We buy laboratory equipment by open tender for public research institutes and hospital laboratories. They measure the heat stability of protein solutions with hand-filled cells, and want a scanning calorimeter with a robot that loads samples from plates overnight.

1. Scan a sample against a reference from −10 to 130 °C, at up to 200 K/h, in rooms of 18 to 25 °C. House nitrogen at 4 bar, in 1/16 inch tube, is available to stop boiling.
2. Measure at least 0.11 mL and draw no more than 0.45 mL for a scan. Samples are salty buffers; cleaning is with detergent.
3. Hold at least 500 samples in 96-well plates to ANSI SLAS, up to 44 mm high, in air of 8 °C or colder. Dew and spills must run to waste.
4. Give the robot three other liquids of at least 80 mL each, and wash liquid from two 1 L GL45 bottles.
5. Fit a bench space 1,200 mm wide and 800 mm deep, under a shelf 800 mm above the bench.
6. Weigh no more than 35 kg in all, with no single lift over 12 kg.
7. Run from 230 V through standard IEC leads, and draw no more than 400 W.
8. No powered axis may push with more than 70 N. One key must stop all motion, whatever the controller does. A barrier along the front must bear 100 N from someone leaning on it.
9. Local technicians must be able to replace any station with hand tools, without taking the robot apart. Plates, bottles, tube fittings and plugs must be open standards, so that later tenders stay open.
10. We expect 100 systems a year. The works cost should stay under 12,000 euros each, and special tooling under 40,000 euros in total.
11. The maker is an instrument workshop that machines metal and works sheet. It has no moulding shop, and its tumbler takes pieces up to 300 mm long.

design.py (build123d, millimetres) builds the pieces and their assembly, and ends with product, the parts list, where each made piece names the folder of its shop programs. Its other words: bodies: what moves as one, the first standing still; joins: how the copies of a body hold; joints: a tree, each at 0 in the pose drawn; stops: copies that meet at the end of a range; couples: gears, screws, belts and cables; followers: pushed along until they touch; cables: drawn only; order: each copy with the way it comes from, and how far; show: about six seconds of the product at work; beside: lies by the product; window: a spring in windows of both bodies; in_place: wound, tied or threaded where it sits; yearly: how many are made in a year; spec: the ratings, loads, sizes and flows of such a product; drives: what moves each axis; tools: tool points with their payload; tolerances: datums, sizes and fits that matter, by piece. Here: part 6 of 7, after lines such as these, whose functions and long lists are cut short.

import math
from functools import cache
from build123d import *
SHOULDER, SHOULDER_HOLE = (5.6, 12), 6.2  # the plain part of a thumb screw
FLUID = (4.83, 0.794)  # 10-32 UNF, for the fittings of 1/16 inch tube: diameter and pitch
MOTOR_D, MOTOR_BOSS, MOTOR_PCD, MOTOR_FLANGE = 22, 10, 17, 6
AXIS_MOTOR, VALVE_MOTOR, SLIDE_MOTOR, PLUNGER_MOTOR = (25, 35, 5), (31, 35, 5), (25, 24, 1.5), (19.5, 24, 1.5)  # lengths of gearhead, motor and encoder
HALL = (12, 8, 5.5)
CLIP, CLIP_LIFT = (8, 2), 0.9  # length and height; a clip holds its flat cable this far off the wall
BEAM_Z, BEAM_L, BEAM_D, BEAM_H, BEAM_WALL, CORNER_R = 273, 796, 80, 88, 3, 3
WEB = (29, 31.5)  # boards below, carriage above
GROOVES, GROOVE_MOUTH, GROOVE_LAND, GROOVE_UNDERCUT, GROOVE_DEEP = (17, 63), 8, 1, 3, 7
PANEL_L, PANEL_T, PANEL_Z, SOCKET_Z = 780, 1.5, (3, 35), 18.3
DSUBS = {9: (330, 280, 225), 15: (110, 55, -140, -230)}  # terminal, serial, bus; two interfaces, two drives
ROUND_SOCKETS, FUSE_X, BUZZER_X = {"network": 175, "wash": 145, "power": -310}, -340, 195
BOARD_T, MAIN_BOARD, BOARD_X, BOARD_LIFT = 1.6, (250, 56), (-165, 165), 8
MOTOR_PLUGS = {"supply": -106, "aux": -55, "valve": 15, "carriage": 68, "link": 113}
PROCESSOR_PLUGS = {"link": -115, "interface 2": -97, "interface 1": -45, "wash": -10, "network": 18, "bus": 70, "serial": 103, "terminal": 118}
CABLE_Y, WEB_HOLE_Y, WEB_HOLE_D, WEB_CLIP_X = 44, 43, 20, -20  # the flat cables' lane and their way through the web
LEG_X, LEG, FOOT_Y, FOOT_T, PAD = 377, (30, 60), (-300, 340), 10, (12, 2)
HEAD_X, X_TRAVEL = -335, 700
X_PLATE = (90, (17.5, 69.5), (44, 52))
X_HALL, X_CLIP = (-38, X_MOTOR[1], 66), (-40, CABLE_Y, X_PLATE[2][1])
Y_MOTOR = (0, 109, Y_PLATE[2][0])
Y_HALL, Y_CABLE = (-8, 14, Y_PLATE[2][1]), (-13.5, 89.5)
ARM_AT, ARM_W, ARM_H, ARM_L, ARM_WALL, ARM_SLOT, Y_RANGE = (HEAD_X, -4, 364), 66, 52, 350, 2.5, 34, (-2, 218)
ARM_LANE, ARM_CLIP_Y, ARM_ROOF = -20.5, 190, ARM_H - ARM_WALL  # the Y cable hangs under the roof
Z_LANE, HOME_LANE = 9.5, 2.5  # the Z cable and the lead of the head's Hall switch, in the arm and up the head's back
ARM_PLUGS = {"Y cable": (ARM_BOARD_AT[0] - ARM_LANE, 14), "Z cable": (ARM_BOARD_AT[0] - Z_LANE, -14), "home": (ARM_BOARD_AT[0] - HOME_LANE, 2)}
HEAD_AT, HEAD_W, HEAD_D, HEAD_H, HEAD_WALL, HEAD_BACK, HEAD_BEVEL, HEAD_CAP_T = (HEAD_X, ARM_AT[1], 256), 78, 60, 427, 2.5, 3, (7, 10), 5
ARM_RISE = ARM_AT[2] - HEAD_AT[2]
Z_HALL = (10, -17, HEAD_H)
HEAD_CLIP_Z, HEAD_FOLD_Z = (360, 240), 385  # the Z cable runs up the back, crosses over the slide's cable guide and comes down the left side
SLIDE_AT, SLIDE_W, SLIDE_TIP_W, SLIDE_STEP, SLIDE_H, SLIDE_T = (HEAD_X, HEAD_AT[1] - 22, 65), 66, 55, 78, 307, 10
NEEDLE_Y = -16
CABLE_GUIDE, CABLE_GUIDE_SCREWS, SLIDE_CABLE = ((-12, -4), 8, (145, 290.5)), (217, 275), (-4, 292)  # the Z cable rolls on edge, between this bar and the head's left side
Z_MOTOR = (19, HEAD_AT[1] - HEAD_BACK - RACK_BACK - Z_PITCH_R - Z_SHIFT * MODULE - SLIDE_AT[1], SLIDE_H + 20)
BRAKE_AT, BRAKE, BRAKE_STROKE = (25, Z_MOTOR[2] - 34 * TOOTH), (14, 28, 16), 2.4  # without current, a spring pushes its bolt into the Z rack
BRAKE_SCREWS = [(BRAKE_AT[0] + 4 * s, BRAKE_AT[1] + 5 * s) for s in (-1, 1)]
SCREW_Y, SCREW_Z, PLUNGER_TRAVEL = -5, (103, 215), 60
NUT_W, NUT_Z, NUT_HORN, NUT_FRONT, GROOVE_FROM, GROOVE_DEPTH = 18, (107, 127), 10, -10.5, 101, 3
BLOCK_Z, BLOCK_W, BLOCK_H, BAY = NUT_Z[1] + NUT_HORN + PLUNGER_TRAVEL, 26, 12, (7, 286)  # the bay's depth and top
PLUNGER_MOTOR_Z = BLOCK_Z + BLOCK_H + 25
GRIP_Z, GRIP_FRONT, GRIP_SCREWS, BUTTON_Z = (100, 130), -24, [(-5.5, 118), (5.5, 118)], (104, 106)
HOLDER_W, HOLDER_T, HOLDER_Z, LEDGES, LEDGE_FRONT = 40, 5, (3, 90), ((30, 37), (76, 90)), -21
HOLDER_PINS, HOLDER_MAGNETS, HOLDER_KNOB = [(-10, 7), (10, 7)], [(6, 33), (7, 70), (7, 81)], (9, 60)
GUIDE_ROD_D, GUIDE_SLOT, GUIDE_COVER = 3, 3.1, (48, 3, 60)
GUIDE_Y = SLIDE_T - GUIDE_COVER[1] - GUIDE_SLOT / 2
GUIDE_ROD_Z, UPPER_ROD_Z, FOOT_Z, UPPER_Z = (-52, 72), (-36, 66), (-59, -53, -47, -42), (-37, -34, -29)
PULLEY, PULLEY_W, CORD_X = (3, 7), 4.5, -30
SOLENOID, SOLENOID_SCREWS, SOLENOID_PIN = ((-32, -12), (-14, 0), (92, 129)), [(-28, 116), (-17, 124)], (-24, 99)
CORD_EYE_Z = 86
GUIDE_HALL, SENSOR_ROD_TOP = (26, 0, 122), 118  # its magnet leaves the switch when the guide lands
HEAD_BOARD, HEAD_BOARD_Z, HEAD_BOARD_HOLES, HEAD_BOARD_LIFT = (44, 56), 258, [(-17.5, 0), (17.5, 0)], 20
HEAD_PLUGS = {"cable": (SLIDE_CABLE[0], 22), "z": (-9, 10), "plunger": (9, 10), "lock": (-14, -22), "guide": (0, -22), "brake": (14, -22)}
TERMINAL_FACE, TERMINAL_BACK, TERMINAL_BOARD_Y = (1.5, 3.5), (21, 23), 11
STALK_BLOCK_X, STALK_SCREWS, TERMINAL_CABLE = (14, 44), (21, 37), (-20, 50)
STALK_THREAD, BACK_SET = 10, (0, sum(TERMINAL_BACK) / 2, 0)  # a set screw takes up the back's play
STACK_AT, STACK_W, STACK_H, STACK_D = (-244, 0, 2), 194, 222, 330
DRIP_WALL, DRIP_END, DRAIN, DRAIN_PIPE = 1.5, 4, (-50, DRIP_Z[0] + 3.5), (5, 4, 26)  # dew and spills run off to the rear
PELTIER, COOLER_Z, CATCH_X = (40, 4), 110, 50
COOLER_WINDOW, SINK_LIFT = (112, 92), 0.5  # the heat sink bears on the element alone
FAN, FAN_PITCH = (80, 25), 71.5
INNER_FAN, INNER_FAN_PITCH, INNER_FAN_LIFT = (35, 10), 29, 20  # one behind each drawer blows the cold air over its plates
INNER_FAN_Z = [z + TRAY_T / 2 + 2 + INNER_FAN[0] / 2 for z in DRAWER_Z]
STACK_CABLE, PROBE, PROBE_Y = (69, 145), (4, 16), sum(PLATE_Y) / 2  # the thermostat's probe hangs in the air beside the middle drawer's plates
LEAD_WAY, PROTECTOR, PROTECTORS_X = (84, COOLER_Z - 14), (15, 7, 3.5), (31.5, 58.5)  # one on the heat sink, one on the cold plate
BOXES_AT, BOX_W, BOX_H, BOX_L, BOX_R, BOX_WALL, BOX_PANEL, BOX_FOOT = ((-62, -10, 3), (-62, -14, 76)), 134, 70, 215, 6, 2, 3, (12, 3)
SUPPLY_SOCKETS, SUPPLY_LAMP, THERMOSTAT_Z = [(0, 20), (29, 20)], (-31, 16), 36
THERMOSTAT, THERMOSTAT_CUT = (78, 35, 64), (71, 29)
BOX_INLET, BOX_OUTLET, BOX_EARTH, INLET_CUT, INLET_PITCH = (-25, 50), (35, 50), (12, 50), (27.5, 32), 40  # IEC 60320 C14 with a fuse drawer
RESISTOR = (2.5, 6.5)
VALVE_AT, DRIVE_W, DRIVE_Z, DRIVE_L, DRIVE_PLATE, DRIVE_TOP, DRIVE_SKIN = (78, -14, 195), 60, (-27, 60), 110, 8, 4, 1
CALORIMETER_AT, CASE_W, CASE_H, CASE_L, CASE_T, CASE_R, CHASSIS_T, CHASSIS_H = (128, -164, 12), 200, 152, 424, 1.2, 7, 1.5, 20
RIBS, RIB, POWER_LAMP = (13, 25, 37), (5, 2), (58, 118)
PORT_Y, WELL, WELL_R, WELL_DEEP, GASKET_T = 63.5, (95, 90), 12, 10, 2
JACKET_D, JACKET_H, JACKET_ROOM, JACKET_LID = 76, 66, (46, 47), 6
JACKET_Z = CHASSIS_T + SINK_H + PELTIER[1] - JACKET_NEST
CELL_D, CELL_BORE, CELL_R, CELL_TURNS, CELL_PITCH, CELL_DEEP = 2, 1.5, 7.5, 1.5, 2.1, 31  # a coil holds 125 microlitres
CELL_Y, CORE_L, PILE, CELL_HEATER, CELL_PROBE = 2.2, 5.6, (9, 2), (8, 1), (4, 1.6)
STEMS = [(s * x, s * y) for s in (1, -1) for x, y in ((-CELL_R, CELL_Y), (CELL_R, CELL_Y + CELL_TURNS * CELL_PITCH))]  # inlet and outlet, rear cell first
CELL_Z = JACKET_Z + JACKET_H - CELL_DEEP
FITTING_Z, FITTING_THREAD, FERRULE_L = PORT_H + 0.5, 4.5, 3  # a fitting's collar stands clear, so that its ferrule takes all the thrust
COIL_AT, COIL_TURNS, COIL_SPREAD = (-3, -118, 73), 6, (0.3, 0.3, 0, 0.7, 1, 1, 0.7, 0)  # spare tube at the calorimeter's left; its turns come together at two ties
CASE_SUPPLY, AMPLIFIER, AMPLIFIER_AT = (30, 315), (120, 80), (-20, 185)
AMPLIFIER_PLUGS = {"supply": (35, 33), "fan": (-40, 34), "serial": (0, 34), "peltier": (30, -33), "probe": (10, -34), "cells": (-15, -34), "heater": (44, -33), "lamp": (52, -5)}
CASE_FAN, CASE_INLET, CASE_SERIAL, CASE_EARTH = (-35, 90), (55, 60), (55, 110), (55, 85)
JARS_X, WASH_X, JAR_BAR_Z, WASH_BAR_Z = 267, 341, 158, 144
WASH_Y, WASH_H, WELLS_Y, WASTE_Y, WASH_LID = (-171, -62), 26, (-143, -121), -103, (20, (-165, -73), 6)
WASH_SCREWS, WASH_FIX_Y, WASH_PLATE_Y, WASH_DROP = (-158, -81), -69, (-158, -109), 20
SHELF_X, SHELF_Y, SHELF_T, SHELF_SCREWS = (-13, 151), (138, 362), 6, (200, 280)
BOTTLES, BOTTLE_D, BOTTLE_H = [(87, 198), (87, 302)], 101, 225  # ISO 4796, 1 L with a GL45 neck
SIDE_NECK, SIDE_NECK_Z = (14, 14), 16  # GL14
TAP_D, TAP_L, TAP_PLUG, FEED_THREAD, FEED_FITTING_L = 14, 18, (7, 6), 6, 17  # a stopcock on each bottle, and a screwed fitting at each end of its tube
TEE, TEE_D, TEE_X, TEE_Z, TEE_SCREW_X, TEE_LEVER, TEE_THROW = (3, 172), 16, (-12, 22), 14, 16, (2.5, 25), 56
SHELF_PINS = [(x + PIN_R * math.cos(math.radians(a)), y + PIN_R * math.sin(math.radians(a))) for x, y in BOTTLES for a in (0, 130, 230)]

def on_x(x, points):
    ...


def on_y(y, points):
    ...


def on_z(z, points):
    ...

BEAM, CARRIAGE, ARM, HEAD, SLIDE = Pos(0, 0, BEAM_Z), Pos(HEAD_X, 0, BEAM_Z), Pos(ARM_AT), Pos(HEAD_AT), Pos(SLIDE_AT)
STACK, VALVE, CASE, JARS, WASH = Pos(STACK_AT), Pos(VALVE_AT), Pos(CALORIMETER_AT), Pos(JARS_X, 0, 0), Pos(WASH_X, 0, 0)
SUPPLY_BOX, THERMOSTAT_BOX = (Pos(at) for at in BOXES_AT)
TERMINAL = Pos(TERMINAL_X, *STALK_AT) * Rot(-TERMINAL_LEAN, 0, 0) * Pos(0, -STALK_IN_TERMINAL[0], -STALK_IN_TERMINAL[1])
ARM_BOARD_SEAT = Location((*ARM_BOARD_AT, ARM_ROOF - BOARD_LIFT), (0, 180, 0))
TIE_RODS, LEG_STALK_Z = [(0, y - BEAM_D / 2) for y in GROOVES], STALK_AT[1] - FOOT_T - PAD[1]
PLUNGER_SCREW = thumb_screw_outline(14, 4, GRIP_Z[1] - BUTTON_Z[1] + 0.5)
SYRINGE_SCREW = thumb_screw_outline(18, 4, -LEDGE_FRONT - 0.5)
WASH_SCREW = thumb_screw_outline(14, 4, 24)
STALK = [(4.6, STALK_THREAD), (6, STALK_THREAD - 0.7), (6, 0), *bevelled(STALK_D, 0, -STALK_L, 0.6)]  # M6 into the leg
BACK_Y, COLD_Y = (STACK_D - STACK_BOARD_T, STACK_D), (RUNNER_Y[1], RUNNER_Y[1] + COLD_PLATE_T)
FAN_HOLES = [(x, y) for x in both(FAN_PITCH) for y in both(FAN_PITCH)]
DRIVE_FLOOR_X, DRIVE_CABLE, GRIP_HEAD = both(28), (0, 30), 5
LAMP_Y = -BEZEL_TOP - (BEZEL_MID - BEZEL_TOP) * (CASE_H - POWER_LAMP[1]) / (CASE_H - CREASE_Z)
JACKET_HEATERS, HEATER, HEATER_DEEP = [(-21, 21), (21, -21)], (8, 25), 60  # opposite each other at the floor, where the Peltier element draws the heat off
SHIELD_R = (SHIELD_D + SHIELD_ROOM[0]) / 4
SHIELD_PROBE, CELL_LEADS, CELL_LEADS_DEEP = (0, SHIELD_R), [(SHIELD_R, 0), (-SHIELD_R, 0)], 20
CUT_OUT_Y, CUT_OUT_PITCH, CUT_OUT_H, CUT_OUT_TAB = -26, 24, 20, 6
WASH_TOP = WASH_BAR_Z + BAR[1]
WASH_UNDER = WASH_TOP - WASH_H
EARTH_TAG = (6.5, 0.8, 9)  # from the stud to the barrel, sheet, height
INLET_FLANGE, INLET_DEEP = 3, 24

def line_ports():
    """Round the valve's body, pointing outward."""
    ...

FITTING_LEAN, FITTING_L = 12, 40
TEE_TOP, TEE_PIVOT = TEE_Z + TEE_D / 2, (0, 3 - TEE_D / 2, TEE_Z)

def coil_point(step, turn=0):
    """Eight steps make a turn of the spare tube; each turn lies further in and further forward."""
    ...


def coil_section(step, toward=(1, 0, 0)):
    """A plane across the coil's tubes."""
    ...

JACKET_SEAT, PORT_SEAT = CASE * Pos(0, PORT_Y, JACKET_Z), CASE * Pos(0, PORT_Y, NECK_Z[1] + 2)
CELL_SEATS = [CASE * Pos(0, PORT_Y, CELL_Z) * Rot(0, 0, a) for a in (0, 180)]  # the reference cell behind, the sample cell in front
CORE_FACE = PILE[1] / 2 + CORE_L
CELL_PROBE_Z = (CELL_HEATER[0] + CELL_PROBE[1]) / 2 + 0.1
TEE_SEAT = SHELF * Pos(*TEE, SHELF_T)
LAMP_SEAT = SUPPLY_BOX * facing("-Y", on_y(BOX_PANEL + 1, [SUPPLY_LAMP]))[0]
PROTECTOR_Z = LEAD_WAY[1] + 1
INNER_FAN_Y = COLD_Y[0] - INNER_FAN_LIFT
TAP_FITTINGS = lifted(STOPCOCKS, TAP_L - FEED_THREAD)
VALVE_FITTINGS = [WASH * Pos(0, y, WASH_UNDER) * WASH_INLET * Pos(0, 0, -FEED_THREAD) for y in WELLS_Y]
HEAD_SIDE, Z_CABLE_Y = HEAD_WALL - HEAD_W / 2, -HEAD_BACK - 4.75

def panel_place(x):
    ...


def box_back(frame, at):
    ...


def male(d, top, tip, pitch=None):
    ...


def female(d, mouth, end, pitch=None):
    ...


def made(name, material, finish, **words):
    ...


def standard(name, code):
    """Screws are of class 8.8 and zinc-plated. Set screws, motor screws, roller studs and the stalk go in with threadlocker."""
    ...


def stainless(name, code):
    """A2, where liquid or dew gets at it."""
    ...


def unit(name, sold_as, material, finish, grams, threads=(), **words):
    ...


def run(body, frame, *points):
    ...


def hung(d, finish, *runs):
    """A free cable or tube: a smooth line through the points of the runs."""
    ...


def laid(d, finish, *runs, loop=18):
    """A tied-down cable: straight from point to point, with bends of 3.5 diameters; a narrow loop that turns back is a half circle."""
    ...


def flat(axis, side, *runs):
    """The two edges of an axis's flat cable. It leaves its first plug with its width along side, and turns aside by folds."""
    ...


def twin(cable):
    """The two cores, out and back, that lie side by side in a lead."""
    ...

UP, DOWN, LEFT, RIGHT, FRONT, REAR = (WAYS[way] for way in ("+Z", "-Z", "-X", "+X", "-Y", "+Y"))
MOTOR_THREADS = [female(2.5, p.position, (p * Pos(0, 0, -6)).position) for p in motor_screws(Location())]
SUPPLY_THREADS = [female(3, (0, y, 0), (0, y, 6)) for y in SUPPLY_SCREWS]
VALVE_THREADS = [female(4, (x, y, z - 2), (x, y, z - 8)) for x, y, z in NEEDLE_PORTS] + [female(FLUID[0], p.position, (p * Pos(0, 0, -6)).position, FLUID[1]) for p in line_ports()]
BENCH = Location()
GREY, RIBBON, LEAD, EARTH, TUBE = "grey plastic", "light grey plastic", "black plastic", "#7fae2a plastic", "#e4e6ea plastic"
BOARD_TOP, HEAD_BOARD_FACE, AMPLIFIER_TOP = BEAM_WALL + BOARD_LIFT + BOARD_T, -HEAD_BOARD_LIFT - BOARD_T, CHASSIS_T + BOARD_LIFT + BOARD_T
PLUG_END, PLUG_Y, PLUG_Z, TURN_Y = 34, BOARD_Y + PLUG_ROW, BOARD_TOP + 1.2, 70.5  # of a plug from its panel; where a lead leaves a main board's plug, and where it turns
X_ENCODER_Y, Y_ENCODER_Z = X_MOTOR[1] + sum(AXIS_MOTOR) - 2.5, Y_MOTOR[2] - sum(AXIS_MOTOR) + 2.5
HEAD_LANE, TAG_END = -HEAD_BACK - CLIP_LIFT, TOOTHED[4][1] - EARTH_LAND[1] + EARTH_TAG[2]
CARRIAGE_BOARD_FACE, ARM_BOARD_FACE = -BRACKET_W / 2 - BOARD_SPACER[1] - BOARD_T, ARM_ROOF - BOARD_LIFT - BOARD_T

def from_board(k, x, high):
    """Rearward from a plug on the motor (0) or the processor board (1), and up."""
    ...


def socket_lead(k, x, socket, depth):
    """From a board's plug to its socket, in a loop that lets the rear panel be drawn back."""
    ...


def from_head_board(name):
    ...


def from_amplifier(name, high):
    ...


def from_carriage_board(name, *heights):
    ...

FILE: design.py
def from_arm_board(name, *heights):
    return run("arm", ARM * ARM_BOARD_SEAT, *[(*ARM_PLUGS[name], BOARD_T + h) for h in heights])


def x_cable():
    """From the motor board through the web and its clip, along the web, and back in a rolling loop of R10.25 onto the carriage and into its board."""
    x, low, high = MOTOR_PLUGS["carriage"], WEB[1] + CLIP_LIFT, X_CLIP[2] + CLIP_LIFT
    turn = -X_PLATE[0] / 2 - 1 - (high - low) / 2 - (HEAD_X + X_TRAVEL / 2) / 2
    return flat("X", RIGHT, from_board(0, x, 22), run("frame", BEAM, *on_y(CABLE_Y, [(BOARD_X[0] + x, 22), (0, 22), (0, low), (WEB_CLIP_X - CLIP[0], low)])),
                run("carriage", CARRIAGE, *on_y(CABLE_Y, [(turn, low), (turn, high), (CARRIAGE_BOARD_FACE - 1, high)])), from_carriage_board("X cable", 1))


def y_cable():
    """From the carriage board up through the Y carriage; to the rear in the arm, and back under its roof in a rolling loop of R10.3; into the arm board."""
    (x, y), low, high = Y_CABLE, 28, ARM_ROOF - CLIP_LIFT
    top, turn = ARM_AT[2] - BEAM_Z + low, ARM_CLIP_Y + 35
    return flat("Y", REAR, from_carriage_board("Y cable", 1),
                run("carriage", CARRIAGE, *on_y(y, [(CARRIAGE_BOARD_FACE - 1, 80), (x - 0.5, 88), (x - 0.5, top), (ARM_LANE, top)]), (ARM_LANE, y + 12, top)),
                run("arm", ARM, *on_x(ARM_LANE, [(turn, low), (turn, high), (100, high), (60, ARM_BOARD_FACE - 1)])), from_arm_board("Y cable", 1))


def z_cable():
    """From the arm board up the head's back, across it and down its left side; in a loop of R11.7 that rolls on edge behind the slide, up the cable guide and through the slide to the head board."""
    wall, guide, plug = HEAD_SIDE + CLIP_LIFT, CABLE_GUIDE[0][0] - 0.2, HEAD_BOARD_FACE - 1
    behind, (x, z), beside, step = HEAD_AT[1] + Z_CABLE_Y - SLIDE_AT[1], SLIDE_CABLE, Z_CABLE_Y - 9.25, HEAD_CLIP_Z[1] + 16
    return flat("Z", RIGHT, from_arm_board("Z cable", 1),
                run("arm", HEAD, *on_y(HEAD_LANE, [(Z_LANE, ARM_RISE + ARM_BOARD_FACE - 1), (Z_LANE, HEAD_FOLD_Z), (wall, HEAD_FOLD_Z)]),
                    *on_x(wall, [(beside, HEAD_FOLD_Z), (beside, step), (Z_CABLE_Y, step), (Z_CABLE_Y, HEAD_CLIP_Z[1] - CLIP[0])])),
                run("slide", SLIDE, *on_y(behind, [(wall, z - 23), (guide, z - 23), (guide, z), (x, z)]), (x, plug, z), (x, plug, HEAD_BOARD_Z + HEAD_PLUGS["cable"][1])))


def coil(turns):
    """Spare tube, tied up and leaning on the calorimeter's left side."""
    bundled = lambda step, k: (coil_section(step) * Rot(0, 0, 360 * k / COIL_TURNS) * Pos(1.7, 0, 0)).position
    return run("frame", BENCH, *[tuple(bundled(step, k) * (1 - spread) + coil_point(step, k) * spread) for k in turns for step, spread in enumerate(COIL_SPREAD)])


def cell_tip(x, y):
    lean = math.radians(FITTING_LEAN)
    return run("frame", PORT_SEAT, *[(x - s * math.sin(lean), y, FITTING_Z + 1.5 + s * math.cos(lean)) for s in (FITTING_L, FITTING_L + 4)])


def valve_tip(k, length, beyond=6):
    return run("frame", VALVE * line_ports()[k], (0, 0, length), (0, 0, length + beyond))


def cell_line(k, *points):
    """A steel capillary of bore 0.5 from the valve to a cell's fitting."""
    return hung(1.6, "stainless steel", valve_tip(k + 2, 9, 4), run("frame", BENCH, *points), cell_tip(*STEMS[k])[::-1])


def cell_wiring(k):
    """The same five fine cores for each cell, through the lid and the shield's wall: to its heater, its probe and its end of the thermopile."""
    seat, face, deep = CELL_SEATS[k], CORE_FACE + CELL_HEATER[1], CELL_DEEP - CELL_LEADS_DEEP

    def lead(d, dy, *points):
        x, y = AMPLIFIER_AT[0] + AMPLIFIER_PLUGS["cells"][0] + (3 + 2 * dy) * (1 - 2 * k), AMPLIFIER_AT[1] + AMPLIFIER_PLUGS["cells"][1]
        return laid(d, LEAD, run("frame", CASE, (x, y, AMPLIFIER_TOP), (x, y, 124)), run("frame", seat, (SHIELD_R, dy, 124 - CELL_Z), (SHIELD_R, dy, deep), *points))

    pairs = [core for dy, z in ((0.9, 0), (0, CELL_PROBE_Z)) for core in twin(lead(0.8, dy, (11.3, dy, deep), (9.5, 8.5, 8), (0, 12, z), (0, face, z)))]
    return [*pairs, lead(0.4, -0.7, (2, -0.7, deep), (2, -0.7, PILE[0] / 2))]


def cooler_wiring():
    """The Peltier element's two cores; the first passes both protectors."""
    half, sink, plate = PROTECTOR[0] / 2, STACK_D + SINK_LIFT - PROTECTOR[2] / 2, COLD_Y[1] + PROTECTOR[2] / 2
    lead = lambda dx, dz, *points: hung(1.5, GREY, from_plug(box_back(THERMOSTAT_BOX, BOX_OUTLET) * Pos(dx, 1.7, 0), 10), run("frame", BENCH, (dx - 38, 270, 108), (dx - 65, 294, 76 + dz), (-120, 345, 52 + dz), (-151, 358, 68 + dz)), run("frame", STACK, *points))
    link = lambda *points: laid(1, GREY, run("frame", STACK, *on_z(PROTECTOR_Z, points)))
    (near, far), low = PROTECTORS_X, LEAD_WAY[1] - 3.8
    return [lead(0.8, 1, (90, STACK_D + 18, PROTECTOR_Z), (80, STACK_D, PROTECTOR_Z), (77, plate + 6, PROTECTOR_Z), (far + half + 5, plate + 0.8, PROTECTOR_Z), (far + half, plate, PROTECTOR_Z)),
            link((far - half, plate), (far - half - 3, plate), (near + half + 3, sink), (near + half, sink)), link((near - half, sink), (PELTIER[0] / 2, sink)),
            lead(-0.8, -1, (90, STACK_D + 18, low), (76, STACK_D + 2, low), (64, sink - 0.6, low), (44, sink - 0.6, low), (PELTIER[0] / 2, sink - 0.6, low))]


def into_stack(dx, dz, *points):
    """Two cores of the stack's lead, through the back and the cold plate's bush."""
    x, z = STACK_CABLE[0], STACK_CABLE[1] + dz
    return twin(hung(2, GREY, from_plug(box_back(THERMOSTAT_BOX, BOX_OUTLET) * Pos(dx, -1.2, 0), 10), run("frame", BENCH, (dx - 36, 272, 110), (dx - 62, 305, 72 + dz), (-130, 372, 48 + dz), (-160, 380, 85 + dz)),
                     run("frame", STACK, (x + 4, STACK_D + 36, z - 10), *[(x, y, z) for y in (STACK_D + 14, STACK_D, COLD_Y[1], COLD_Y[0], COLD_Y[0] - 4)], *points)))


def fan_link(z):
    """From the middle inner fan to another, behind the trays."""
    side, y = -INNER_FAN[0] / 2, INNER_FAN_Y - INNER_FAN[1] / 2
    start = INNER_FAN_Z[1] + math.copysign(2, z - INNER_FAN_Z[1])
    return twin(laid(1.5, LEAD, run("frame", STACK, (side, y, start), *on_x(side - 8, [(y, start), (COLD_Y[0] - 2, start), (COLD_Y[0] - 2, z), (y, z)]), (side, y, z))))


def from_plug(place, beyond=18):
    return run("frame", place, (0, 0, PLUG_END), (0, 0, PLUG_END + beyond))


def box_wiring(box):
    """Three cores from the inlet to the supply's terminals, and one to the earth stud."""
    tabs, tag = BOX_L - INLET_DEEP, BOX_EARTH[0] - EARTH_TAG[0]
    return [laid(4, LEAD, run("frame", box, (-25, tabs, 50), (-25, 78, 50), (-25, 78, 18))),
            laid(2, EARTH, run("frame", box, (-16, tabs, 50), (-16, 180, 50), (tag, 180, 50), (tag, BOX_L - BOX_PANEL - TAG_END, 50)))]


def feed_tube(bottle, valve, lane):
    """From a bottle's stopcock over the shelf's edge and under the bar to a wash valve, with the slack to lift the bottle out; it runs by gravity."""
    y, under, low, out = BOTTLES[bottle][1], WASH_BAR_Z - 5, WASH_UNDER - WASH_DROP - 10, lane - 14
    return laid(3.2, TUBE, run("frame", TAP_FITTINGS[bottle], (0, 0, 2)),
                run("frame", WASH, (SHELF_X[0] - 9, y, WASH_TOP + SHELF_T + SIDE_NECK_Z), (SHELF_X[0] - 9, y, under), (lane + 14, y - 40, under), (lane + 14, 20, under), (lane, -20, under), (out, -75, low)),
                run("frame", VALVE_FITTINGS[valve], (0, 0, -out * math.sqrt(2) - 9.5 + FEED_THREAD), (0, 0, 2)))


def heater_wiring():
    """Board, cut-out, both heaters side by side, and back."""
    x, y = AMPLIFIER_AT[0] + AMPLIFIER_PLUGS["heater"][0], AMPLIFIER_AT[1] + AMPLIFIER_PLUGS["heater"][1]
    top, tab = JACKET_Z + JACKET_H - HEATER_DEEP + HEATER[1], (PORT_Y + CUT_OUT_Y, JACKET_Z + JACKET_H + JACKET_LID + CUT_OUT_H)
    leads = [[(x + 2, y, AMPLIFIER_TOP), (x + 2, y, 138), (24, tab[0], 138), (CUT_OUT_TAB, tab[0], 138), (CUT_OUT_TAB, *tab)]]
    for (u, v), s, by in zip(JACKET_HEATERS, (1, -1), ((-21, 50), (8, tab[0] - 14))):
        leads += [[(-CUT_OUT_TAB, tab[0] + s, tab[1]), (-CUT_OUT_TAB, tab[0] + s, 135), (*by, 135), (u, PORT_Y + v - 1, 135), (u, PORT_Y + v - 1, top)],
                  [(u, PORT_Y + v + 1, top), (u, PORT_Y + v + 1, 132), (u, 110, 132), (x - 2, y + s, 132), (x - 2, y + s, AMPLIFIER_TOP)]]
    return [laid(1.8, LEAD, run("frame", CASE, *points)) for points in leads]


# Rails. 230 V, 2 A: three fused inlets feed the three supplies. Mains cords and the computer are left out.
#   Each inlet's earth goes to a stud on bare metal. Bare countersinks bond the boxes' panels and cases, and toothed washers the calorimeter's cover.
#   36 V, 4.2 A: robot supply -> power lead -> rear panel fuse T 4 A -> motor board; the supply's lamp behind 3k9, 9 mA.
#   5 V, 0.5 A: converter on the motor board -> all logic, encoders and Hall switches.
#   12 V, 8.5 A: thermostat's supply -> thermostat -> stack. 12 V, 12.5 A: calorimeter's supply -> amplifier board.
# Motor board, one H-bridge for each motor, limited to its peak: 1 A for X, Y and the valve, 0.34 A for Z, 0.19 A for the plunger.
#   X cable, 30 cores of 0.5 A, to the carriage board: X and Y motors, each on doubled cores, their encoders and Hall switches.
#   Y cable, 16 cores, on to the arm board: the head's Hall switch.
#   Z cable, 14 cores, on to the head board: Z and plunger motors, their encoders, the needle guide's Hall switch, and the lock and brake solenoids on MOSFETs.
#   The X and Y cables have their contacts on one side, and join the first pin to the last; the Z cable has them on opposite sides, and joins like pins.
#   Valve motor and encoder: 15-pole lead. Two wash valves: MOSFETs, the processor board's only four-pole plug, round lead.
#   The stop key has a wire of its own and sets a latch, whatever the controller does. This cuts all five drives and shorts their motors;
#   it also drops the Z motor's relay and the Z brake, as a power cut does. The encoders go on counting; the processor clears the latch when the user confirms.
# Processor board: ribbon to the motor board; terminal with keys, dial and display by the 9-pole lead. A buzzer on it sounds as a move starts.
# Thermostat: Peltier element on its two relays, which reverse it to heat, behind two protectors in series; the sink's fan and three inner fans on 12 V; the air probe on its input; all by the stack's lead.
# Amplifier board: Peltier element (6 A) and two jacket heaters (9.2 A, behind their cut-out), which work in turn, and fan on MOSFETs; both cell heaters on two 16-bit DACs;
#   thermopile through a chopper amplifier, the cells' probes in series and the shield's probe on three converters, each read between its own two wires; lamp; serial socket.
#   The cell heaters drive the scan and null the thermopile; the shield follows the cells' probes.
CABLES = [
    *x_cable(), *y_cable(), *z_cable(),
    *twin(laid(1.2, LEAD, from_carriage_board("X", 0, 12), run("carriage", CARRIAGE, (CARRIAGE_BOARD_FACE - 12, 45, 81.5), (13.5, 45, 81.5), (13.5, 65, 76.5), (13.5, X_ENCODER_Y - 1.3, 76.5), (18.7, X_ENCODER_Y - 1.3, 75.8)))),
    *twin(laid(1.2, LEAD, from_carriage_board("Y", 0, 9), run("carriage", CARRIAGE, (-25.6, 73, 66), *on_x(-19.5, [(80, 66), (Y_MOTOR[1], 66), (Y_MOTOR[1], Y_ENCODER_Z)]), (-10, Y_MOTOR[1], Y_ENCODER_Z)))),
    *twin(laid(1.2, LEAD, from_arm_board("home", 0, 6.4), run("arm", HEAD, *on_y(HEAD_LANE - 0.9, [(HOME_LANE, ARM_RISE + ARM_BOARD_FACE - 6.4), (HOME_LANE, 392), (-10, 405), (-10, HEAD_H - 2.5)]),
                                                               *on_z(HEAD_H - 2.5, [(-10, Z_HALL[1]), (Z_HALL[0] - HALL[0] / 2, Z_HALL[1])])))),
    *twin(laid(1.2, LEAD, run("carriage", CARRIAGE, (X_HALL[0], 27, X_HALL[2] + HALL[1] / 2), (X_HALL[0], 27, 78.5), (13.5, 27, 78.5), (13.5, X_ENCODER_Y, 78.5), (19.5, X_ENCODER_Y, 76.3)))),
    *twin(laid(1.2, LEAD, run("carriage", CARRIAGE, (-8, 18, 111.5), (-8, 40, 111.5), *on_x(-12.8, [(70, 111.5), (Y_CABLE[1], 111.5), (Y_CABLE[1], 72), (102, 58)]), (-12.8, 102, Y_ENCODER_Z), (-7.2, 102, Y_ENCODER_Z)))),
    *twin(laid(1.5, LEAD, from_head_board("z"), run("slide", SLIDE, (-20, -27.5, 272), (-20, -27.5, 300), (-27, -20, Z_MOTOR[2]), (-27, Z_MOTOR[1] - MOTOR_D / 2, Z_MOTOR[2])))),
    *twin(laid(1.5, LEAD, from_head_board("plunger"), run("slide", SLIDE, (26, -27.5, 268), *[(x, SCREW_Y, PLUNGER_MOTOR_Z + sum(PLUNGER_MOTOR) - 1) for x in (26, 10)]))),
    *twin(laid(1.5, LEAD, run("slide", SLIDE, (-16.5, -4, SOLENOID[2][1]), (-16.5, -4, 212), (-12, -27.5, 222)), from_head_board("lock")[::-1])),
    *twin(laid(1.5, LEAD, run("slide", SLIDE, (24, -2.5, GUIDE_HALL[2] + 4), (24, -2.5, 134), (16.5, -4, 150), (16.5, -4, 212), (12, -27.5, 222)), from_head_board("guide")[::-1])),
    *twin(laid(1.5, LEAD, run("slide", SLIDE, (27, -10, BRAKE_AT[1] + BRAKE[2] / 2), *[(27, y, HEAD_BOARD_Z + HEAD_PLUGS["brake"][1]) for y in (-10, -27.5)]), from_head_board("brake")[::-1])),
    laid(1.5, "black rubber", run("needle guide", SLIDE, (CORD_X, GUIDE_Y, GUIDE_ROD_Z[1]), (CORD_X, GUIDE_Y, GUIDE_COVER[2] - 2)),
         run("slide", SLIDE, (CORD_X, PULLEY[0] + 5.5, 20), (CORD_X, PULLEY[0] + 5.5, PULLEY[1] - 5.5), (CORD_X, PULLEY[0] - 5.5, PULLEY[1] - 5.5), (CORD_X, PULLEY[0] - 5.5, CORD_EYE_Z))),
    # In the beam's board room
    laid(1, RIBBON, from_board(0, MOTOR_PLUGS["link"], 0)[:2], from_board(1, PROCESSOR_PLUGS["link"], 0)[1::-1]),
    laid(2, LEAD, run("frame", BEAM, *on_z(SOCKET_Z, [(ROUND_SOCKETS["power"] - 2, 70), (ROUND_SOCKETS["power"] - 2, 56), (FUSE_X + 2, 56), (FUSE_X + 2, 68)]))),
    *[laid(2, LEAD, run("frame", BEAM, (start, rear, z), (start, y, z), (-296 + lane, y, z), (-296 + lane, 73, z), (BOARD_X[0] + MOTOR_PLUGS["supply"] + lane, 73, 16), (BOARD_X[0] + MOTOR_PLUGS["supply"] + lane, 52, 16)))
      for start, rear, y, z, lane in ((FUSE_X - 2, 68, 22, 21, 2), (ROUND_SOCKETS["power"] - 2, 70, 30, 15.5, -2))],
    *[socket_lead(0, MOTOR_PLUGS[name], x, 8) for name, x in zip(("valve", "aux"), DSUBS[15][2:])],
    *[socket_lead(1, PROCESSOR_PLUGS[name], x, 8) for name, x in zip(("terminal", "serial", "bus", "interface 1", "interface 2"), (*DSUBS[9], *DSUBS[15]))],
    *[socket_lead(1, PROCESSOR_PLUGS[name], ROUND_SOCKETS[name], 10) for name in ("network", "wash")],
    # Leads behind the beam: power, valve drive, terminal and wash valves
    hung(5, GREY, from_plug(box_back(SUPPLY_BOX, BOX_OUTLET)), run("frame", BENCH, (-24, 300, 58), (-23, 328, 92), (-31, 330, 135), (-60, 320, 200), (-160, 290, 258), (-285, 205, 285)), from_plug(panel_place(ROUND_SOCKETS["power"]))[::-1]),
    hung(5, GREY, from_plug(panel_place(DSUBS[15][2])), run("frame", BENCH, (-110, 165, 288), (30, 170, 270), (74, 140, 232)), run("frame", VALVE, *[(0, DRIVE_L + y, DRIVE_CABLE[1]) for y in (13, 4, -6, -15)], (0, 82, 23), (0, DRIVE_PLATE + sum(VALVE_MOTOR) - 3, 10))),
    hung(4, GREY, from_plug(panel_place(DSUBS[9][0]), 6), run("frame", BENCH, (314, 142, 290), (250, 146, 272), (-250, 140, 262), (-395, 100, 245), (-440, 74, 234), (-505, 56, 232)),
          run("frame", TERMINAL, *[(TERMINAL_CABLE[0], y, TERMINAL_CABLE[1]) for y in (35, 29, TERMINAL_BOARD_Y + BOARD_T)])),
    *[core for side, y in zip((-1.4, 1.4), WELLS_Y) for core in twin(
        hung(2.5, LEAD, from_plug(panel_place(ROUND_SOCKETS["wash"]) * Pos(side, 0, 0), 8), run("frame", BENCH, (170, 128 + side, 284), (310, 100 + side, 278), (346 + side, 74, 250), (346 + side, 72, 190), (322 + side, 68, 162), (322 + side, 50, 136)),
             run("frame", WASH, (side - 21, -70, 128), (side - 21, y + 22, 84), (-17, y + 6, 78), (-10, y, 78))))],
    # Supply, thermostat and the stack's lead
    *box_wiring(SUPPLY_BOX), *box_wiring(THERMOSTAT_BOX),
    *twin(laid(3, LEAD, run("frame", SUPPLY_BOX, (38, 78, 18), (38, 78, 50), (35, 205, 50)))),
    *[laid(2.5, LEAD, run("frame", SUPPLY_BOX, (x, 78, 18), (x, 78, 36), (x, 55, 36), (x, 30, z), (x, 10, z))) for x, z in SUPPLY_SOCKETS],
    *[laid(0.8, LEAD, run("frame", SUPPLY_BOX, (x - 35, 78, 18), (x - 35, 78, 28), (x + SUPPLY_LAMP[0], 60, 28)), run("frame", LAMP_SEAT, (x, 0, -26), (x, 0, end))) for x, end in ((-1.1, -4), (1, -4 - RESISTOR[1]))],
    *twin(laid(3, LEAD, run("frame", THERMOSTAT_BOX, (0, 80, 18), (0, 80, 44), (0, THERMOSTAT[2], 44)))),
    *twin(laid(3, LEAD, run("frame", THERMOSTAT_BOX, (25, THERMOSTAT[2], 45), (25, 100, 45), (35, 180, 50), (35, 205, 50)))),
    *cooler_wiring(),
    *into_stack(-1.7, 1.1, (STACK_CABLE[0], PROBE_Y + 20, STACK_CABLE[1]), (STACK_CABLE[0], PROBE_Y + 4, STACK_CABLE[1])),
    *into_stack(0, -1.1, (62, 288, 140), (40, 280, 124), *[(INNER_FAN[0] / 2 + x, INNER_FAN_Y - INNER_FAN[1] / 2, INNER_FAN_Z[1]) for x in (6, 0)]),
    *fan_link(INNER_FAN_Z[0]), *fan_link(INNER_FAN_Z[2]),
    *twin(hung(3, GREY, from_plug(box_back(THERMOSTAT_BOX, BOX_OUTLET) * Pos(1.7, -1.2, 0), 10), run("frame", BENCH, (-32, 274, 112), (-58, 310, 76), (-130, 374, 24)),
               run("frame", STACK, (55, STACK_D + 46, 13), (33, STACK_D + 44, 24), (30, STACK_D + 44, 50), (30, STACK_D + 44, COOLER_Z - FAN[0] / 2)))),
    # In the calorimeter
    laid(4, LEAD, run("frame", CASE, (55, CASE_L - INLET_DEEP, 58), (55, 257, 58), (55, 257, 17.5))),
    laid(2, EARTH, run("frame", CASE, (48.5, CASE_L - INLET_DEEP, 66), (48.5, 390, 66), (48.5, 390, CASE_EARTH[1]), (48.5, CASE_L - CHASSIS_T - TAG_END, CASE_EARTH[1]))),
    *twin(laid(3, LEAD, run("frame", CASE, (15, 257, 17.5), (15, 257, 38)), from_amplifier("supply", 38)[::-1])),
    *twin(laid(2, LEAD, from_amplifier("fan", 54), run("frame", CASE, (-60, 397.5, 54)))),
    laid(1.5, RIBBON, from_amplifier("serial", 110), run("frame", CASE, (55, 380, 110), (55, 416, 110))),
    *heater_wiring(),
    *twin(laid(2.8, LEAD, from_amplifier("peltier", 33), run("frame", CASE, (10, PORT_Y + PELTIER[0] / 2, 33)))),
    *twin(laid(2, LEAD, from_amplifier("probe", 120), run("frame", CASE, *[(0, PORT_Y + SHIELD_R, z) for z in (120, JACKET_Z + JACKET_H)]))),
    *cell_wiring(0), *cell_wiring(1),
    *twin(laid(1.5, LEAD, from_amplifier("lamp", POWER_LAMP[1]), run("frame", CASE, (POWER_LAMP[0], 110, POWER_LAMP[1]), (POWER_LAMP[0], LAMP_Y + 8, POWER_LAMP[1])))),
    # Liquid and gas lines: both ends of each cell to the valve, the valve to waste, nitrogen through the tee to the valve, the wash station's feeds, and two drains.
    # The laboratory puts its nitrogen, regulated to 4 bar, on the tee's upper line, and leads waste and drains to its bottle.
    feed_tube(0, 1, -11), feed_tube(1, 0, -15.5),
    cell_line(0, (112, -76, 217), (116, -86, 227), (111, -96, 224)),
    cell_line(1, (122, -76, 187), (138, -84, 203), (137, -91, 218), (128, -94, 220)),
    cell_line(2, (106, -76, 170.5), (130, -84, 178), (147, -96, 200), (141, -103, 218), (129, -103, 220)),
    cell_line(3, (57, -80, 168.5), (66, -100, 171), (86, -112, 182), (95, -112, 205), (100, -109, 218), (108, -107, 218)),
    hung(1.6, TUBE, valve_tip(0, 22), run("frame", BENCH, (25, -88, 204), (2, -118, 168), (-47, -130, 156), (-60, -135, 104), (-42, -128, 35)), coil((0, 1, 2))[-5::-1]),
    hung(1.6, TUBE, valve_tip(1, 22), run("frame", BENCH, (12, -95, 176), (-20, -138, 150), (-54, -140, 108), (-36, -136, 48)), coil((3, 4, 5))[-5::-1]),
    hung(1.6, TUBE, run("frame", TEE_SEAT, *[(TEE_X[0] - s, 0, TEE_Z) for s in (22, 30)]),
         run("frame", BENCH, (280, 170, 164), (247, 158, 120), (240, 142, 40), (238, 116, 8), (210, 100, 2.5), (120, 100, 2), (45, 80, 2), (18, 10, 5), (17, -45, 30), (19, -85, 110), (22, -94, 157), (34, -92, 166.5),
             (55, -81, 166), (72, -72.5, 166.2)), valve_tip(6, 9)[:1]),
    hung(1.6, TUBE, run("frame", TEE_SEAT, *[(0, 0, TEE_TOP + s) for s in (22, 30)]), run("frame", BENCH, (320, 172, 238), (270, 170, 202), (243, 160, 132), (235, 160, 30), (236, 182, 8), (238, 215, 1.5), (238, 280, 1))),
    hung(7, TUBE, run("frame", STACK, *[(DRAIN[0], BACK_Y[0] - DRIP_END + DRAIN_PIPE[2] + s, DRAIN[1]) for s in (0, 12)], (DRAIN[0], STACK_D + 70, 3.5), (DRAIN[0], STACK_D + 100, 1.6))),
    hung(8, TUBE, run("frame", WASH, (0, WASTE_Y, WASH_UNDER - 15), (1, WASTE_Y, 95), (20, WASTE_Y, 70), (44, WASTE_Y, 66), (74, WASTE_Y, 72), (124, WASTE_Y, 93))),
]

product = {
    "name": "Automated capillary calorimeter with Cartesian syringe robot",
    "yearly": 100,
    "pieces": dict([
        made("Beam", "aluminium 6063-T6", "#e9e9ee paint"),
        made("Leg", "aluminium 6063-T6", "#e9e9ee paint", threads=[female(6, (1.8 - LEG[0] / 2, 0, LEG_STALK_Z), (STALK_THREAD - LEG[0] / 2, 0, LEG_STALK_Z))]),
        made("Arm", "aluminium 6063-T6", "#e9e9ee paint"),
        made("Head", "aluminium 6063-T6", "#e9e9ee paint"),
        made("Terminal body", "aluminium 6063-T6", "#e9e9ee paint"),
        made("Box case", "aluminium 6063-T6", "#e9e9ee paint"),
        made("Right cap", "aluminium 6061-T6", "#e9e9ee paint"),
        made("Left cap", "aluminium 6061-T6", "#e9e9ee paint"),
        made("Foot", "aluminium 6061-T6", "#e9e9ee paint"),
        made("Arm front", "aluminium 6061-T6", "#e9e9ee paint"),

        made("Arm cap", "aluminium 6061-T6", "#e9e9ee paint"),
        made("Head cap", "aluminium 6061-T6", "#e9e9ee paint"),
        made("Jar post", "aluminium 6061-T6", "#e9e9ee paint"),
        made("Wash post", "aluminium 6061-T6", "#e9e9ee paint"),
        made("Post block", "aluminium 6061-T6", "#e9e9ee paint"),
        made("Jar bar", "aluminium 6061-T6", "#e9e9ee paint"),
        made("Wash bar", "aluminium 6061-T6", "#e9e9ee paint"),
        made("Stalk block", "aluminium 6061-T6", "#e9e9ee paint"),
        made("Rear panel", "aluminium 5052-H32", "#e9e9ee paint"),
        made("Terminal cheek", "aluminium 5052-H32", "#e9e9ee paint"),
        made("Terminal back", "aluminium 5052-H32", "#e9e9ee paint"),
        made("Stack side", "aluminium 5052-H32", "#e9e9ee paint"),
        made("Stack floor", "aluminium 5052-H32", "#e9e9ee paint"),
        made("Stack face", "aluminium 5052-H32", "#e9e9ee paint"),
        made("Stack hanger", "aluminium 5052-H32", "#e9e9ee paint"),
        made("Fan cowl", "aluminium 5052-H32", "#e9e9ee paint"),
        made("Supply front", "aluminium 5052-H32", "#e9e9ee paint"),
        made("Thermostat front", "aluminium 5052-H32", "#e9e9ee paint"),
        made("Box back", "aluminium 5052-H32", "#e9e9ee paint"),
        made("Bottle shelf", "aluminium 5052-H32", "#e9e9ee paint", threads=[female(4, (x, y, SHELF_T - 1.4), (x, y, 0)) for x, y in SHELF_PINS]),
        made("Clamp", "aluminium 6063-T6", "aluminium"),
        made("Clamp jaw", "aluminium 6063-T6", "aluminium"),
        made("X carriage", "aluminium 6063-T6", "aluminium"),
        made("Arm bracket", "aluminium 6063-T6", "aluminium"),
        made("Runner wall", "aluminium 6063-T6", "aluminium"),
        made("Heat sink", "aluminium 6063-T6", "aluminium"),
        made("Stack sink", "aluminium 6063-T6", "aluminium"),
        made("Y carriage", "aluminium 6061-T6", "aluminium"),
        made("Stop bar", "aluminium 6061-T6", "aluminium"),
        made("Cold block", "aluminium 6061-T6", "aluminium"),
        made("Cell core", "aluminium 6061-T6", "aluminium"),
        made("Jacket", "aluminium 6061-T6", "aluminium"),
        made("Jacket lid", "aluminium 6061-T6", "aluminium"),
        made("Inner shield", "aluminium 6061-T6", "aluminium"),
        made("Dial", "aluminium 6061-T6", "aluminium"),
        made("Enter button", "aluminium 6061-T6", "aluminium"),
        made("Valve collar", "aluminium 6061-T6", "aluminium"),
        made("Coupling", "aluminium 6061-T6", "aluminium"),
        made("Cold plate", "aluminium 5052-H32", "aluminium"),
        made("Slide", "aluminium 6061-T6", "#141416 anodised aluminium"),
        made("Bearing block", "aluminium 6061-T6", "#141416 anodised aluminium"),
        made("Motor plate", "aluminium 6061-T6", "#141416 anodised aluminium"),
        made("Z mount", "aluminium 6063-T6", "#141416 anodised aluminium"),
        made("Syringe holder", "aluminium 6061-T6", "#0f7fa3 anodised aluminium", threads=[female(4, *on_y(-HOLDER_T, [HOLDER_KNOB]), *on_y(0, [HOLDER_KNOB]))]),
        made("Drive front", "aluminium 6061-T6", "#0f7fa3 anodised aluminium"),
        made("Drive back", "aluminium 6061-T6", "#0f7fa3 anodised aluminium"),
        made("Drive top", "aluminium 6061-T6", "#0f7fa3 anodised aluminium"),
        made("Drive side", "aluminium 5052-H32", "#0f7fa3 anodised aluminium"),
        made("Drive floor", "aluminium 5052-H32", "#0f7fa3 anodised aluminium"),
        made("Lead screw", "stainless steel 304", "stainless steel", threads=[male(6, SCREW_Z[1] - SCREW_Z[0], SCREW_Z[1] - BLOCK_Z + 3)]),
        made("Plunger holder", "aluminium 6061-T6", "#a81c1c anodised aluminium", threads=[female(4, (0, NEEDLE_Y, GRIP_Z[1] - SHOULDER[1] - 2), (0, NEEDLE_Y, BUTTON_Z[1] + 2))]),
        made("Plunger screw", "aluminium 6061-T6", "#a81c1c anodised aluminium", threads=[male(4, PLUNGER_SCREW[0][1], SHOULDER[1] + 1.5)]),
        made("Window knob", "aluminium 6061-T6", "#141416 anodised aluminium"),
        made("Syringe screw", "aluminium 6061-T6", "#141416 anodised aluminium", threads=[male(4, SYRINGE_SCREW[0][1], SHOULDER[1] + 1.5)]),
        made("X rack", "acetal (POM)", "black plastic"),
        made("Y rack", "acetal (POM)", "black plastic"),
        made("Z rack", "acetal (POM)", "black plastic"),
        made("Guide cover", "acetal (POM)", "black plastic"),
        made("Cable guide", "acetal (POM)", "black plastic"),
        made("Plunger nut", "acetal (POM)", "black plastic", threads=[female(6, (0, SCREW_Y, NUT_Z[0]), (0, SCREW_Y, NUT_Z[1]))]),
        made("Guide foot", "aluminium 6061-T6", "#161618 paint"),
        made("Upper guide", "aluminium 6061-T6", "#161618 paint"),
        made("Cord lug", "aluminium 6061-T6", "#141416 anodised aluminium"),
        made("Rod collar", "aluminium 6061-T6", "#141416 anodised aluminium"),
        made("Drawer tray", "aluminium 6061-T6", "#8c8f93 paint"),
        made("Motor cover", "PA12", "#e9e9ee paint"),
        made("Cell neck", "phenolic laminate", "#8a6a3c plastic"),
        made("Drip tray", "ABS", "#efefea plastic"),
        made("Stack frame", "acetal (POM)", "#efefea plastic"),
        made("Stack back", "acetal (POM)", "#efefea plastic"),
        made("Stack lid", "acetal (POM)", "#efefea plastic"),
        made("Drawer front", "acetal (POM)", "#efefea plastic"),
        made("Port tray", "acetal (POM)", "#efefea plastic"),
        made("Jar cup", "acetal (POM)", "#efefea plastic"),
        made("Wash block", "acetal (POM)", "#efefea plastic", threads=[female(4, (0, y, WASH_BAR_Z), (0, y, WASH_TOP - 19.5)) for y in WASH_SCREWS]),
        made("Wash lid", "acetal (POM)", "#efefea plastic"),
        made("Pinion", "stainless steel 303", "stainless steel"),
        made("Z pinion", "stainless steel 303", "stainless steel"),
        made("Stalk", "stainless steel 303", "stainless steel", threads=[male(6, STALK[0][1], 1.6)]),
        made("Drawer disc", "stainless steel 430", "stainless steel"),
        made("Port", "stainless steel 303", "stainless steel"),
        made("Wash screw", "stainless steel 303", "stainless steel", threads=[male(4, WASH_SCREW[0][1], SHOULDER[1] + 1.5)]),
        made("Shelf pin", "stainless steel 303", "stainless steel", threads=[male(4, SHELF_T, 1.2)]),
        made("Valve plate", "stainless steel 304", "stainless steel"),
        made("Cell", "titanium grade 2", "titanium"),
        made("Cell riser", "titanium grade 2", "titanium"),
        made("Drain pipe", "stainless steel 304", "stainless steel"),
        made("Guard", "aluminium 5052-H32", "#e9e9ee paint"),
        made("Window", "acrylic", "#1d1514 plastic"),
        made("Side foam", "foam", "dark grey foam"),
        made("Floor foam", "foam", "dark grey foam"),
        made("Lid foam", "foam", "dark grey foam"),
        made("Cooler foam", "foam", "dark grey foam"),
        made("Back foam", "foam", "dark grey foam"),
        made("Front foam", "foam", "dark grey foam"),
        made("Window pad", "foam", "dark grey foam"),
        made("Jacket sleeve", "silicone", "dark grey rubber"),
        made("Tray gasket", "rubber EPDM", "black rubber"),
        made("Case cover", "aluminium 5052-H32", "#cfc9b2 paint"),
        made("Case back", "aluminium 5052-H32", "#cfc9b2 paint"),
        made("Chassis", "aluminium 5052-H32", "aluminium"),
        made("Case front", "PA12", "#cfc9b2 paint"),
        made("Motor board", "FR4", "green plastic"),
        made("Processor board", "FR4", "green plastic"),
        made("Carriage board", "FR4", "green plastic"),
        made("Arm board", "FR4", "green plastic"),
        made("Head board", "FR4", "green plastic"),
        made("Terminal board", "FR4", "green plastic"),
        made("Amplifier board", "FR4", "green plastic"),
        standard("Large roller nut", "ISO4032 M5"),
        standard("Small roller nut", "ISO4032 M4"),
        standard("Earth nut", "ISO4032 M4"),
        standard("Tie nut", "ISO4032 M5"),
        standard("Small nut", "ISO4032 M3"),
        standard("Clinch nut", "CLINCH M3"),
        standard("Hanger nut", "CLINCH M4"),
        standard("Tie rod", "ROD M5x276"),
        standard("Guard washer", "ISO7089 M4"),
        standard("Front screw", "TAPPING 2.9x9.5"),
        standard("Buffer", "FOOT 8x3"),
        standard("Foot pad", "FOOT 12x2"),
        standard("Box foot", "FOOT 12x3"),
        standard("Case foot", "FOOT 20x12"),
        standard("Small magnet", "MAGNET 4x2"),
        standard("Catch magnet", "MAGNET 6x3"),
        standard("Rod magnet", "MAGNET 3x6"),
        standard("Holder magnet", "MAGNET 8x4"),
        standard("Heel magnet", "MAGNET 8x4"),
        standard("Head pin", "ISO2338 3x8"),
        standard("Bracket pin", "ISO2338 3x12"),
        standard("Holder pin", "ISO2338 3x6"),
        stainless("Neck pin", "ISO2338 2x10"),
        standard("Jar ring", "ORING 76x2"),
        standard("Lamp", "LED 3"),
        unit("Lamp resistor", "metal film resistor 3k9, 0.6 W", "ceramic", "#7fa7c9 plastic", 0.2),
        unit("Bearing inner ring", "flanged ball bearing F684ZZ, 4 x 9 x 4", "bearing steel", "ground steel", 0.3),
        unit("Bearing outer ring", "flanged ball bearing F684ZZ, 4 x 9 x 4", "bearing steel", "ground steel", 0.8),
        unit("Guide rod", "hardened ground stainless shaft 3 x 124", "stainless steel 420", "ground steel", 6.8),
        unit("Sensor rod", "hardened ground stainless shaft 3 x 170", "stainless steel 420", "ground steel", 9.3),
        unit("Upper rod", "hardened ground stainless shaft 3 x 102", "stainless steel 420", "ground steel", 5.6),
        unit("Earth tag", "crimp ring terminal M4, bent", "copper", "nickel", 0.8),
        unit("Jacket heater", "cartridge heater 8 x 25, 12 V 55 W", "stainless steel 304", "stainless steel", 6),
        unit("Thermal cut-out", "half-inch snap-disc switch with its bracket, closed up to 150 C, 10 A", "bakelite", "black plastic", 5),
        unit("Sink protector", "bimetal thermal cut-out 15 x 7 x 3.5, closed up to 70 C, 10 A", "PBT", "#efefea plastic", 1.2),
        unit("Plate protector", "bimetal thermal cut-out 15 x 7 x 3.5, closed up to 50 C, 10 A", "PBT", "#efefea plastic", 1.2),
        unit("X rod", "hardened ground shaft 6 x 796", "bearing steel", "ground steel", 177),
        unit("Y rod", "hardened ground shaft 4 x 340", "bearing steel", "ground steel", 34),
        unit("Z rod", "hardened ground shaft 4 x 427", "bearing steel", "ground steel", 42),
        unit("Large roller", "ball-bearing track roller 17 x 8 for a 6 mm rod, concentric stud M5", "bearing steel", "ground steel", 13, [male(5, 0, -7.5)]),
        unit("Large eccentric roller", "ball-bearing track roller 17 x 8 for a 6 mm rod, eccentric stud M5", "bearing steel", "ground steel", 14, [male(5, -6, -14.5)]),
        unit("Small roller", "ball-bearing track roller 13 x 6 for a 4 mm rod, concentric stud M4", "bearing steel", "ground steel", 6, [male(4, 0, -6.5)]),
        unit("Small eccentric roller", "ball-bearing track roller 13 x 6 for a 4 mm rod, eccentric stud M4", "bearing steel", "ground steel", 7, [male(4, -4, -10.5)]),
        unit("Short eccentric roller", "ball-bearing track roller 13 x 6 for a 4 mm rod, eccentric stud M4 x 8", "bearing steel", "ground steel", 7, [male(4, -2.5, -8)]),
        unit("Large shim", "shim ring 5 x 10, DIN 988, 0.1 to 1.2 thick", "steel", "steel", 0.3),
        unit("Small shim", "shim ring 4 x 8, DIN 988, 0.1 to 1.2 thick", "steel", "steel", 0.2),
        unit("X motor", "DC servo motor 22 mm, 36 V 15 W, planetary gearbox 19:1, 0.3 N m, encoder 16 lines", "steel", "steel", 135, MOTOR_THREADS),
        unit("X motor shaft", "DC servo motor 22 mm, 36 V 15 W, planetary gearbox 19:1, 0.3 N m, encoder 16 lines", "steel C45", "steel", 3),
        unit("Y motor", "DC servo motor 22 mm, 36 V 15 W, planetary gearbox 19:1, 0.3 N m, encoder 16 lines", "steel", "steel", 135, MOTOR_THREADS),
        unit("Y motor shaft", "DC servo motor 22 mm, 36 V 15 W, planetary gearbox 19:1, 0.3 N m, encoder 16 lines", "steel C45", "steel", 3),
        unit("Z motor", "DC servo motor 22 mm, 36 V 8 W, two-stage planetary gearbox 29:1, 0.17 N m, encoder 16 lines", "steel", "steel", 105, MOTOR_THREADS),
        unit("Z motor shaft", "DC servo motor 22 mm, 36 V 8 W, two-stage planetary gearbox 29:1, 0.17 N m, encoder 16 lines", "steel C45", "steel", 3),
        unit("Plunger motor", "DC servo motor 22 mm, 36 V 8 W, planetary gearbox 4.4:1, 0.027 N m, encoder 16 lines", "steel", "steel", 95, MOTOR_THREADS),
        unit("Plunger motor shaft", "DC servo motor 22 mm, 36 V 8 W, planetary gearbox 4.4:1, 0.027 N m, encoder 16 lines", "steel C45", "steel", 3),
        unit("Valve motor", "DC servo motor 22 mm, 36 V 15 W, planetary gearbox 53:1, 0.7 N m, encoder 16 lines", "steel", "steel", 150, MOTOR_THREADS),
        unit("Valve motor shaft", "DC servo motor 22 mm, 36 V 15 W, planetary gearbox 53:1, 0.7 N m, encoder 16 lines", "steel C45", "steel", 3),
        unit("Slot nut", "dovetail slot nut M5", "steel", "zinc steel", 9, [female(5, (0, 0, GROOVE_DEEP - 0.7), (0, 0, 0.5))]),
        unit("Standoff", "hexagon standoff M3 x 8, female-female, brass", "brass", "brass", 1.3, [female(3, (0, 0, BOARD_LIFT), (0, 0, 0))]),
        unit("Long standoff", "hexagon standoff M3 x 20, male-female, brass", "brass", "nickel", 4.3, [male(3, 0, -6), female(3, (0, 0, 20), (0, 0, 12))]),
        unit("Fan standoff", "hexagon standoff M3 x 20, male-female, brass", "brass", "nickel", 4.3, [male(3, 0, -6), female(3, (0, 0, 20), (0, 0, 12))]),
        unit("Board spacer", "nylon spacer 6 x 3.2 x 3", "PA6", "#efefea plastic", 0.1),
        unit("Back spacer", "nylon spacer 8 x 3.2 x 10", "PA6", "#efefea plastic", 0.5),
        unit("Jack screw", "D-sub jack screw M3, 5 high", "brass", "nickel", 1, [male(3, 0, -5)]),
        unit("Hall switch", "Hall-effect switch 5 V in a screw-on housing, three leads", "PA6", "black plastic", 1),
        unit("Lock solenoid", "push solenoid 36 V 3 W, stroke 4, with return spring and mounting eye", "steel", "black plastic", 38),
        unit("Lock pin", "push solenoid 36 V 3 W, stroke 4, with return spring and mounting eye", "steel", "steel", 1.2),
        unit("Brake solenoid", "solenoid bolt 36 V, open under current, 12 W pulling and 1.5 W holding, stroke 2.4, spring 4 N", "steel", "zinc steel", 32,
             [female(2.5, (x, 0, z), (x, -6, z)) for x, z in BRAKE_SCREWS]),
        unit("Brake bolt", "solenoid bolt 36 V, open under current, 12 W pulling and 1.5 W holding, stroke 2.4, spring 4 N", "steel", "steel", 5),
        unit("Lock washer", "spring lock washer M4, DIN 127 B, 4.1 x 7.6 x 0.9", "steel", "zinc steel", 0.2),
        unit("Earth washer", "toothed lock washer M4, DIN 6798 A, 4.3 x 8", "steel", "zinc steel", 0.15),
        unit("Toothed washer", "toothed lock washer M3, DIN 6798 A, 3.2 x 6", "steel", "zinc steel", 0.07),
        unit("Flat cable bush", "rubber flat-cable bushing for a slot of 18 x 5", "rubber", "black rubber", 0.4),
        unit("Ribbon clip", "self-adhesive flat-cable clip for 15.5 wide", "PA6", "light grey plastic", 0.3),
        unit("Narrow clip", "self-adhesive flat-cable clip for 8.5 wide", "PA6", "light grey plastic", 0.15),
        unit("Probe clip", "self-adhesive cable clip for a round 4", "PA6", "light grey plastic", 0.2),
        unit("Web bush", "rubber cable bushing 20 x 18 x 2.5", "rubber", "black rubber", 0.3),
        unit("Blanking plug", "rubber blanking plug 20", "rubber", "black rubber", 1.5),
        unit("Access plug", "rubber blanking plug 12", "rubber", "light grey rubber", 0.6),
        unit("Lid bush", "silicone cable bushing 6.5 x 4.5 x 6", "silicone", "black rubber", 0.2),
        unit("Plate bush", "silicone cable bushing 6.5 x 4.5 x 6", "silicone", "black rubber", 0.2),
        unit("Large cord grip", "snap-in strain relief for a hole of 10 and a round cord of 5", "PA6", "black plastic", 0.8),
        unit("Small cord grip", "snap-in strain relief for a hole of 8 and a round cord of 4", "PA6", "black plastic", 0.5),
        unit("Cord pulley", "cord pulley 14 on a ball bearing, bore 3", "acetal (POM)", "black plastic", 2),
        unit("Syringe barrel", "gastight syringe 2.5 mL, scale 60, needle 22 gauge x 57", "glass", "clear", 8),
        unit("Syringe needle", "gastight syringe 2.5 mL, scale 60, needle 22 gauge x 57", "stainless steel 316", "stainless steel", 0.4),
        unit("Syringe plunger", "gastight syringe 2.5 mL, scale 60, needle 22 gauge x 57", "stainless steel 316", "stainless steel", 10),
        unit("Socket 9", "D-sub socket, 9 poles, 5 A", "steel", "nickel", 7),
        unit("Plug 9", "D-sub plug with hood, 9 poles, 5 A", "ABS", "grey plastic", 20),
        unit("Socket 15", "D-sub socket, 15 poles, 5 A", "steel", "nickel", 7),
        unit("Plug 15", "D-sub plug with hood, 15 poles, 5 A", "ABS", "grey plastic", 20),
        unit("Round socket", "circular panel socket M12 x 1, T-coded, 4 poles, 60 V 12 A", "PA6", "black plastic", 4, [male(12, 0, -10, 1)]),
        unit("Round plug", "circular cable plug, T-coded, 4 poles, 60 V 12 A", "PA6", "black plastic", 9),
        unit("Wash socket", "circular panel socket M12 x 1, B-coded, 5 poles, 60 V 4 A", "PA6", "black plastic", 4, [male(12, 0, -10, 1)]),
        unit("Wash plug", "circular cable plug, B-coded, 5 poles, 60 V 4 A", "PA6", "black plastic", 9),
        unit("Network socket", "circular panel socket M12 x 1, D-coded, 4 poles, 60 V 4 A", "PA6", "black plastic", 4, [male(12, 0, -10, 1)]),
        unit("Stack socket", "circular panel socket M12 x 1, M-coded, 6 poles, 60 V 8 A", "PA6", "black plastic", 4, [male(12, 0, -10, 1)]),
        unit("Stack plug", "circular cable plug, M-coded, 6 poles, 60 V 8 A", "PA6", "black plastic", 9),
        unit("Fuse holder", "panel fuse holder M12 x 1 with micro fuse T 4 A", "PA6", "black plastic", 4, [male(12, 0, -10, 1)]),
        unit("Panel nut", "panel nut M12 x 1", "brass", "nickel", 1.2, [female(12, (0, 0, 2.5), (0, 0, 0), 1)]),
        unit("Mains inlet", "IEC appliance inlet C14 with fuse T 2 A, 250 V 10 A, screwed", "PA6", "black plastic", 18),
        unit("Robot supply", "enclosed power supply 230 V to 36 V, 4.2 A, 150 W", "aluminium", "aluminium", 450, SUPPLY_THREADS),
        unit("Cooler supply", "enclosed power supply 230 V to 12 V, 8.5 A, 100 W", "aluminium", "aluminium", 340, SUPPLY_THREADS),
        unit("Calorimeter supply", "enclosed power supply 230 V to 12 V, 12.5 A, 150 W", "aluminium", "aluminium", 450, SUPPLY_THREADS),
        unit("Thermostat", "panel thermostat 78 x 35, 12 V, Pt100 input, two changeover relays 16 A", "ABS", "#2a2a2c plastic", 110),
        unit("Thermostat clip", "panel mounting clip for a 71 x 29 cut-out", "PA6", "black plastic", 8),
        unit("Thermostat key", "panel thermostat 78 x 35, 12 V, Pt100 input, two changeover relays 16 A", "silicone", "light grey plastic", 0.1),
        unit("Peltier element", "thermoelectric module 40 x 40, 12 V 6 A, sealed, to 200 C", "ceramic", "#efefea plastic", 25),
        unit("Fan", "axial fan 80 x 80 x 25, 12 V 2 W, with M4 inserts", "PBT", "black plastic", 80, [female(4, (x, y, 0), (x, y, -FAN[1])) for x, y in FAN_HOLES]),
        unit("Inner fan", "axial fan 35 x 35 x 10, 12 V 0.5 W, coated against dew", "PBT", "black plastic", 9),
        unit("Probe", "platinum thermometer Pt100, 4 x 16", "stainless steel 316", "stainless steel", 2),
        unit("Display", "graphic LCD module 128 x 128, 5 V", "glass", "#2e2d26 plastic", 45),
        unit("Key", "key switch 12 x 12 with a square cap 16", "PA6", "#2b2f8f plastic", 2),
        unit("Dial encoder", "rotary encoder 12 mm, 20 pulses, push switch, shaft 6", "steel", "zinc steel", 4),
        unit("Dial shaft", "rotary encoder 12 mm, 20 pulses, push switch, shaft 6", "aluminium", "aluminium", 1.3),
        unit("Thermopile", "semiconductor thermopile 9 x 9 x 2", "ceramic", "dark grey plastic", 0.7),
        unit("Cell heater", "thick-film heater 8 x 8, 75 ohm 0.25 W", "ceramic", "#efefea plastic", 0.25),
        unit("Cell probe", "thin-film platinum thermometer Pt100, 4 x 1.6", "ceramic", "#efefea plastic", 0.03),
        unit("Valve body", "rotary injection valve, nine ports, two positions with end stops, stainless with a polymer rotor seal, 20 bar", "stainless steel 316", "stainless steel", 310, VALVE_THREADS),
        unit("Valve rotor", "rotary injection valve, nine ports, two positions with end stops, stainless with a polymer rotor seal, 20 bar", "stainless steel 316", "stainless steel", 3.7),
        unit("Short fitting", "stainless nut 10-32 and ferrule for 1/16 inch tube", "stainless steel 316", "blackened steel", 1.8, [male(FLUID[0], 0, -5, FLUID[1])]),
        unit("Needle port", "needle port with PTFE seal for 22 gauge", "PTFE", "#efefea plastic", 1, [male(4, 0, -5)]),
        unit("Tan fitting", "finger-tight PEEK fitting 10-32 for 1/16 inch tube, natural", "PEEK", "#b8954a plastic", 1.2, [male(FLUID[0], 0, -5, FLUID[1])]),
        unit("Black fitting", "finger-tight PEEK fitting 10-32 for 1/16 inch tube, black", "PEEK", "black plastic", 1.2, [male(FLUID[0], 0, -5, FLUID[1])]),
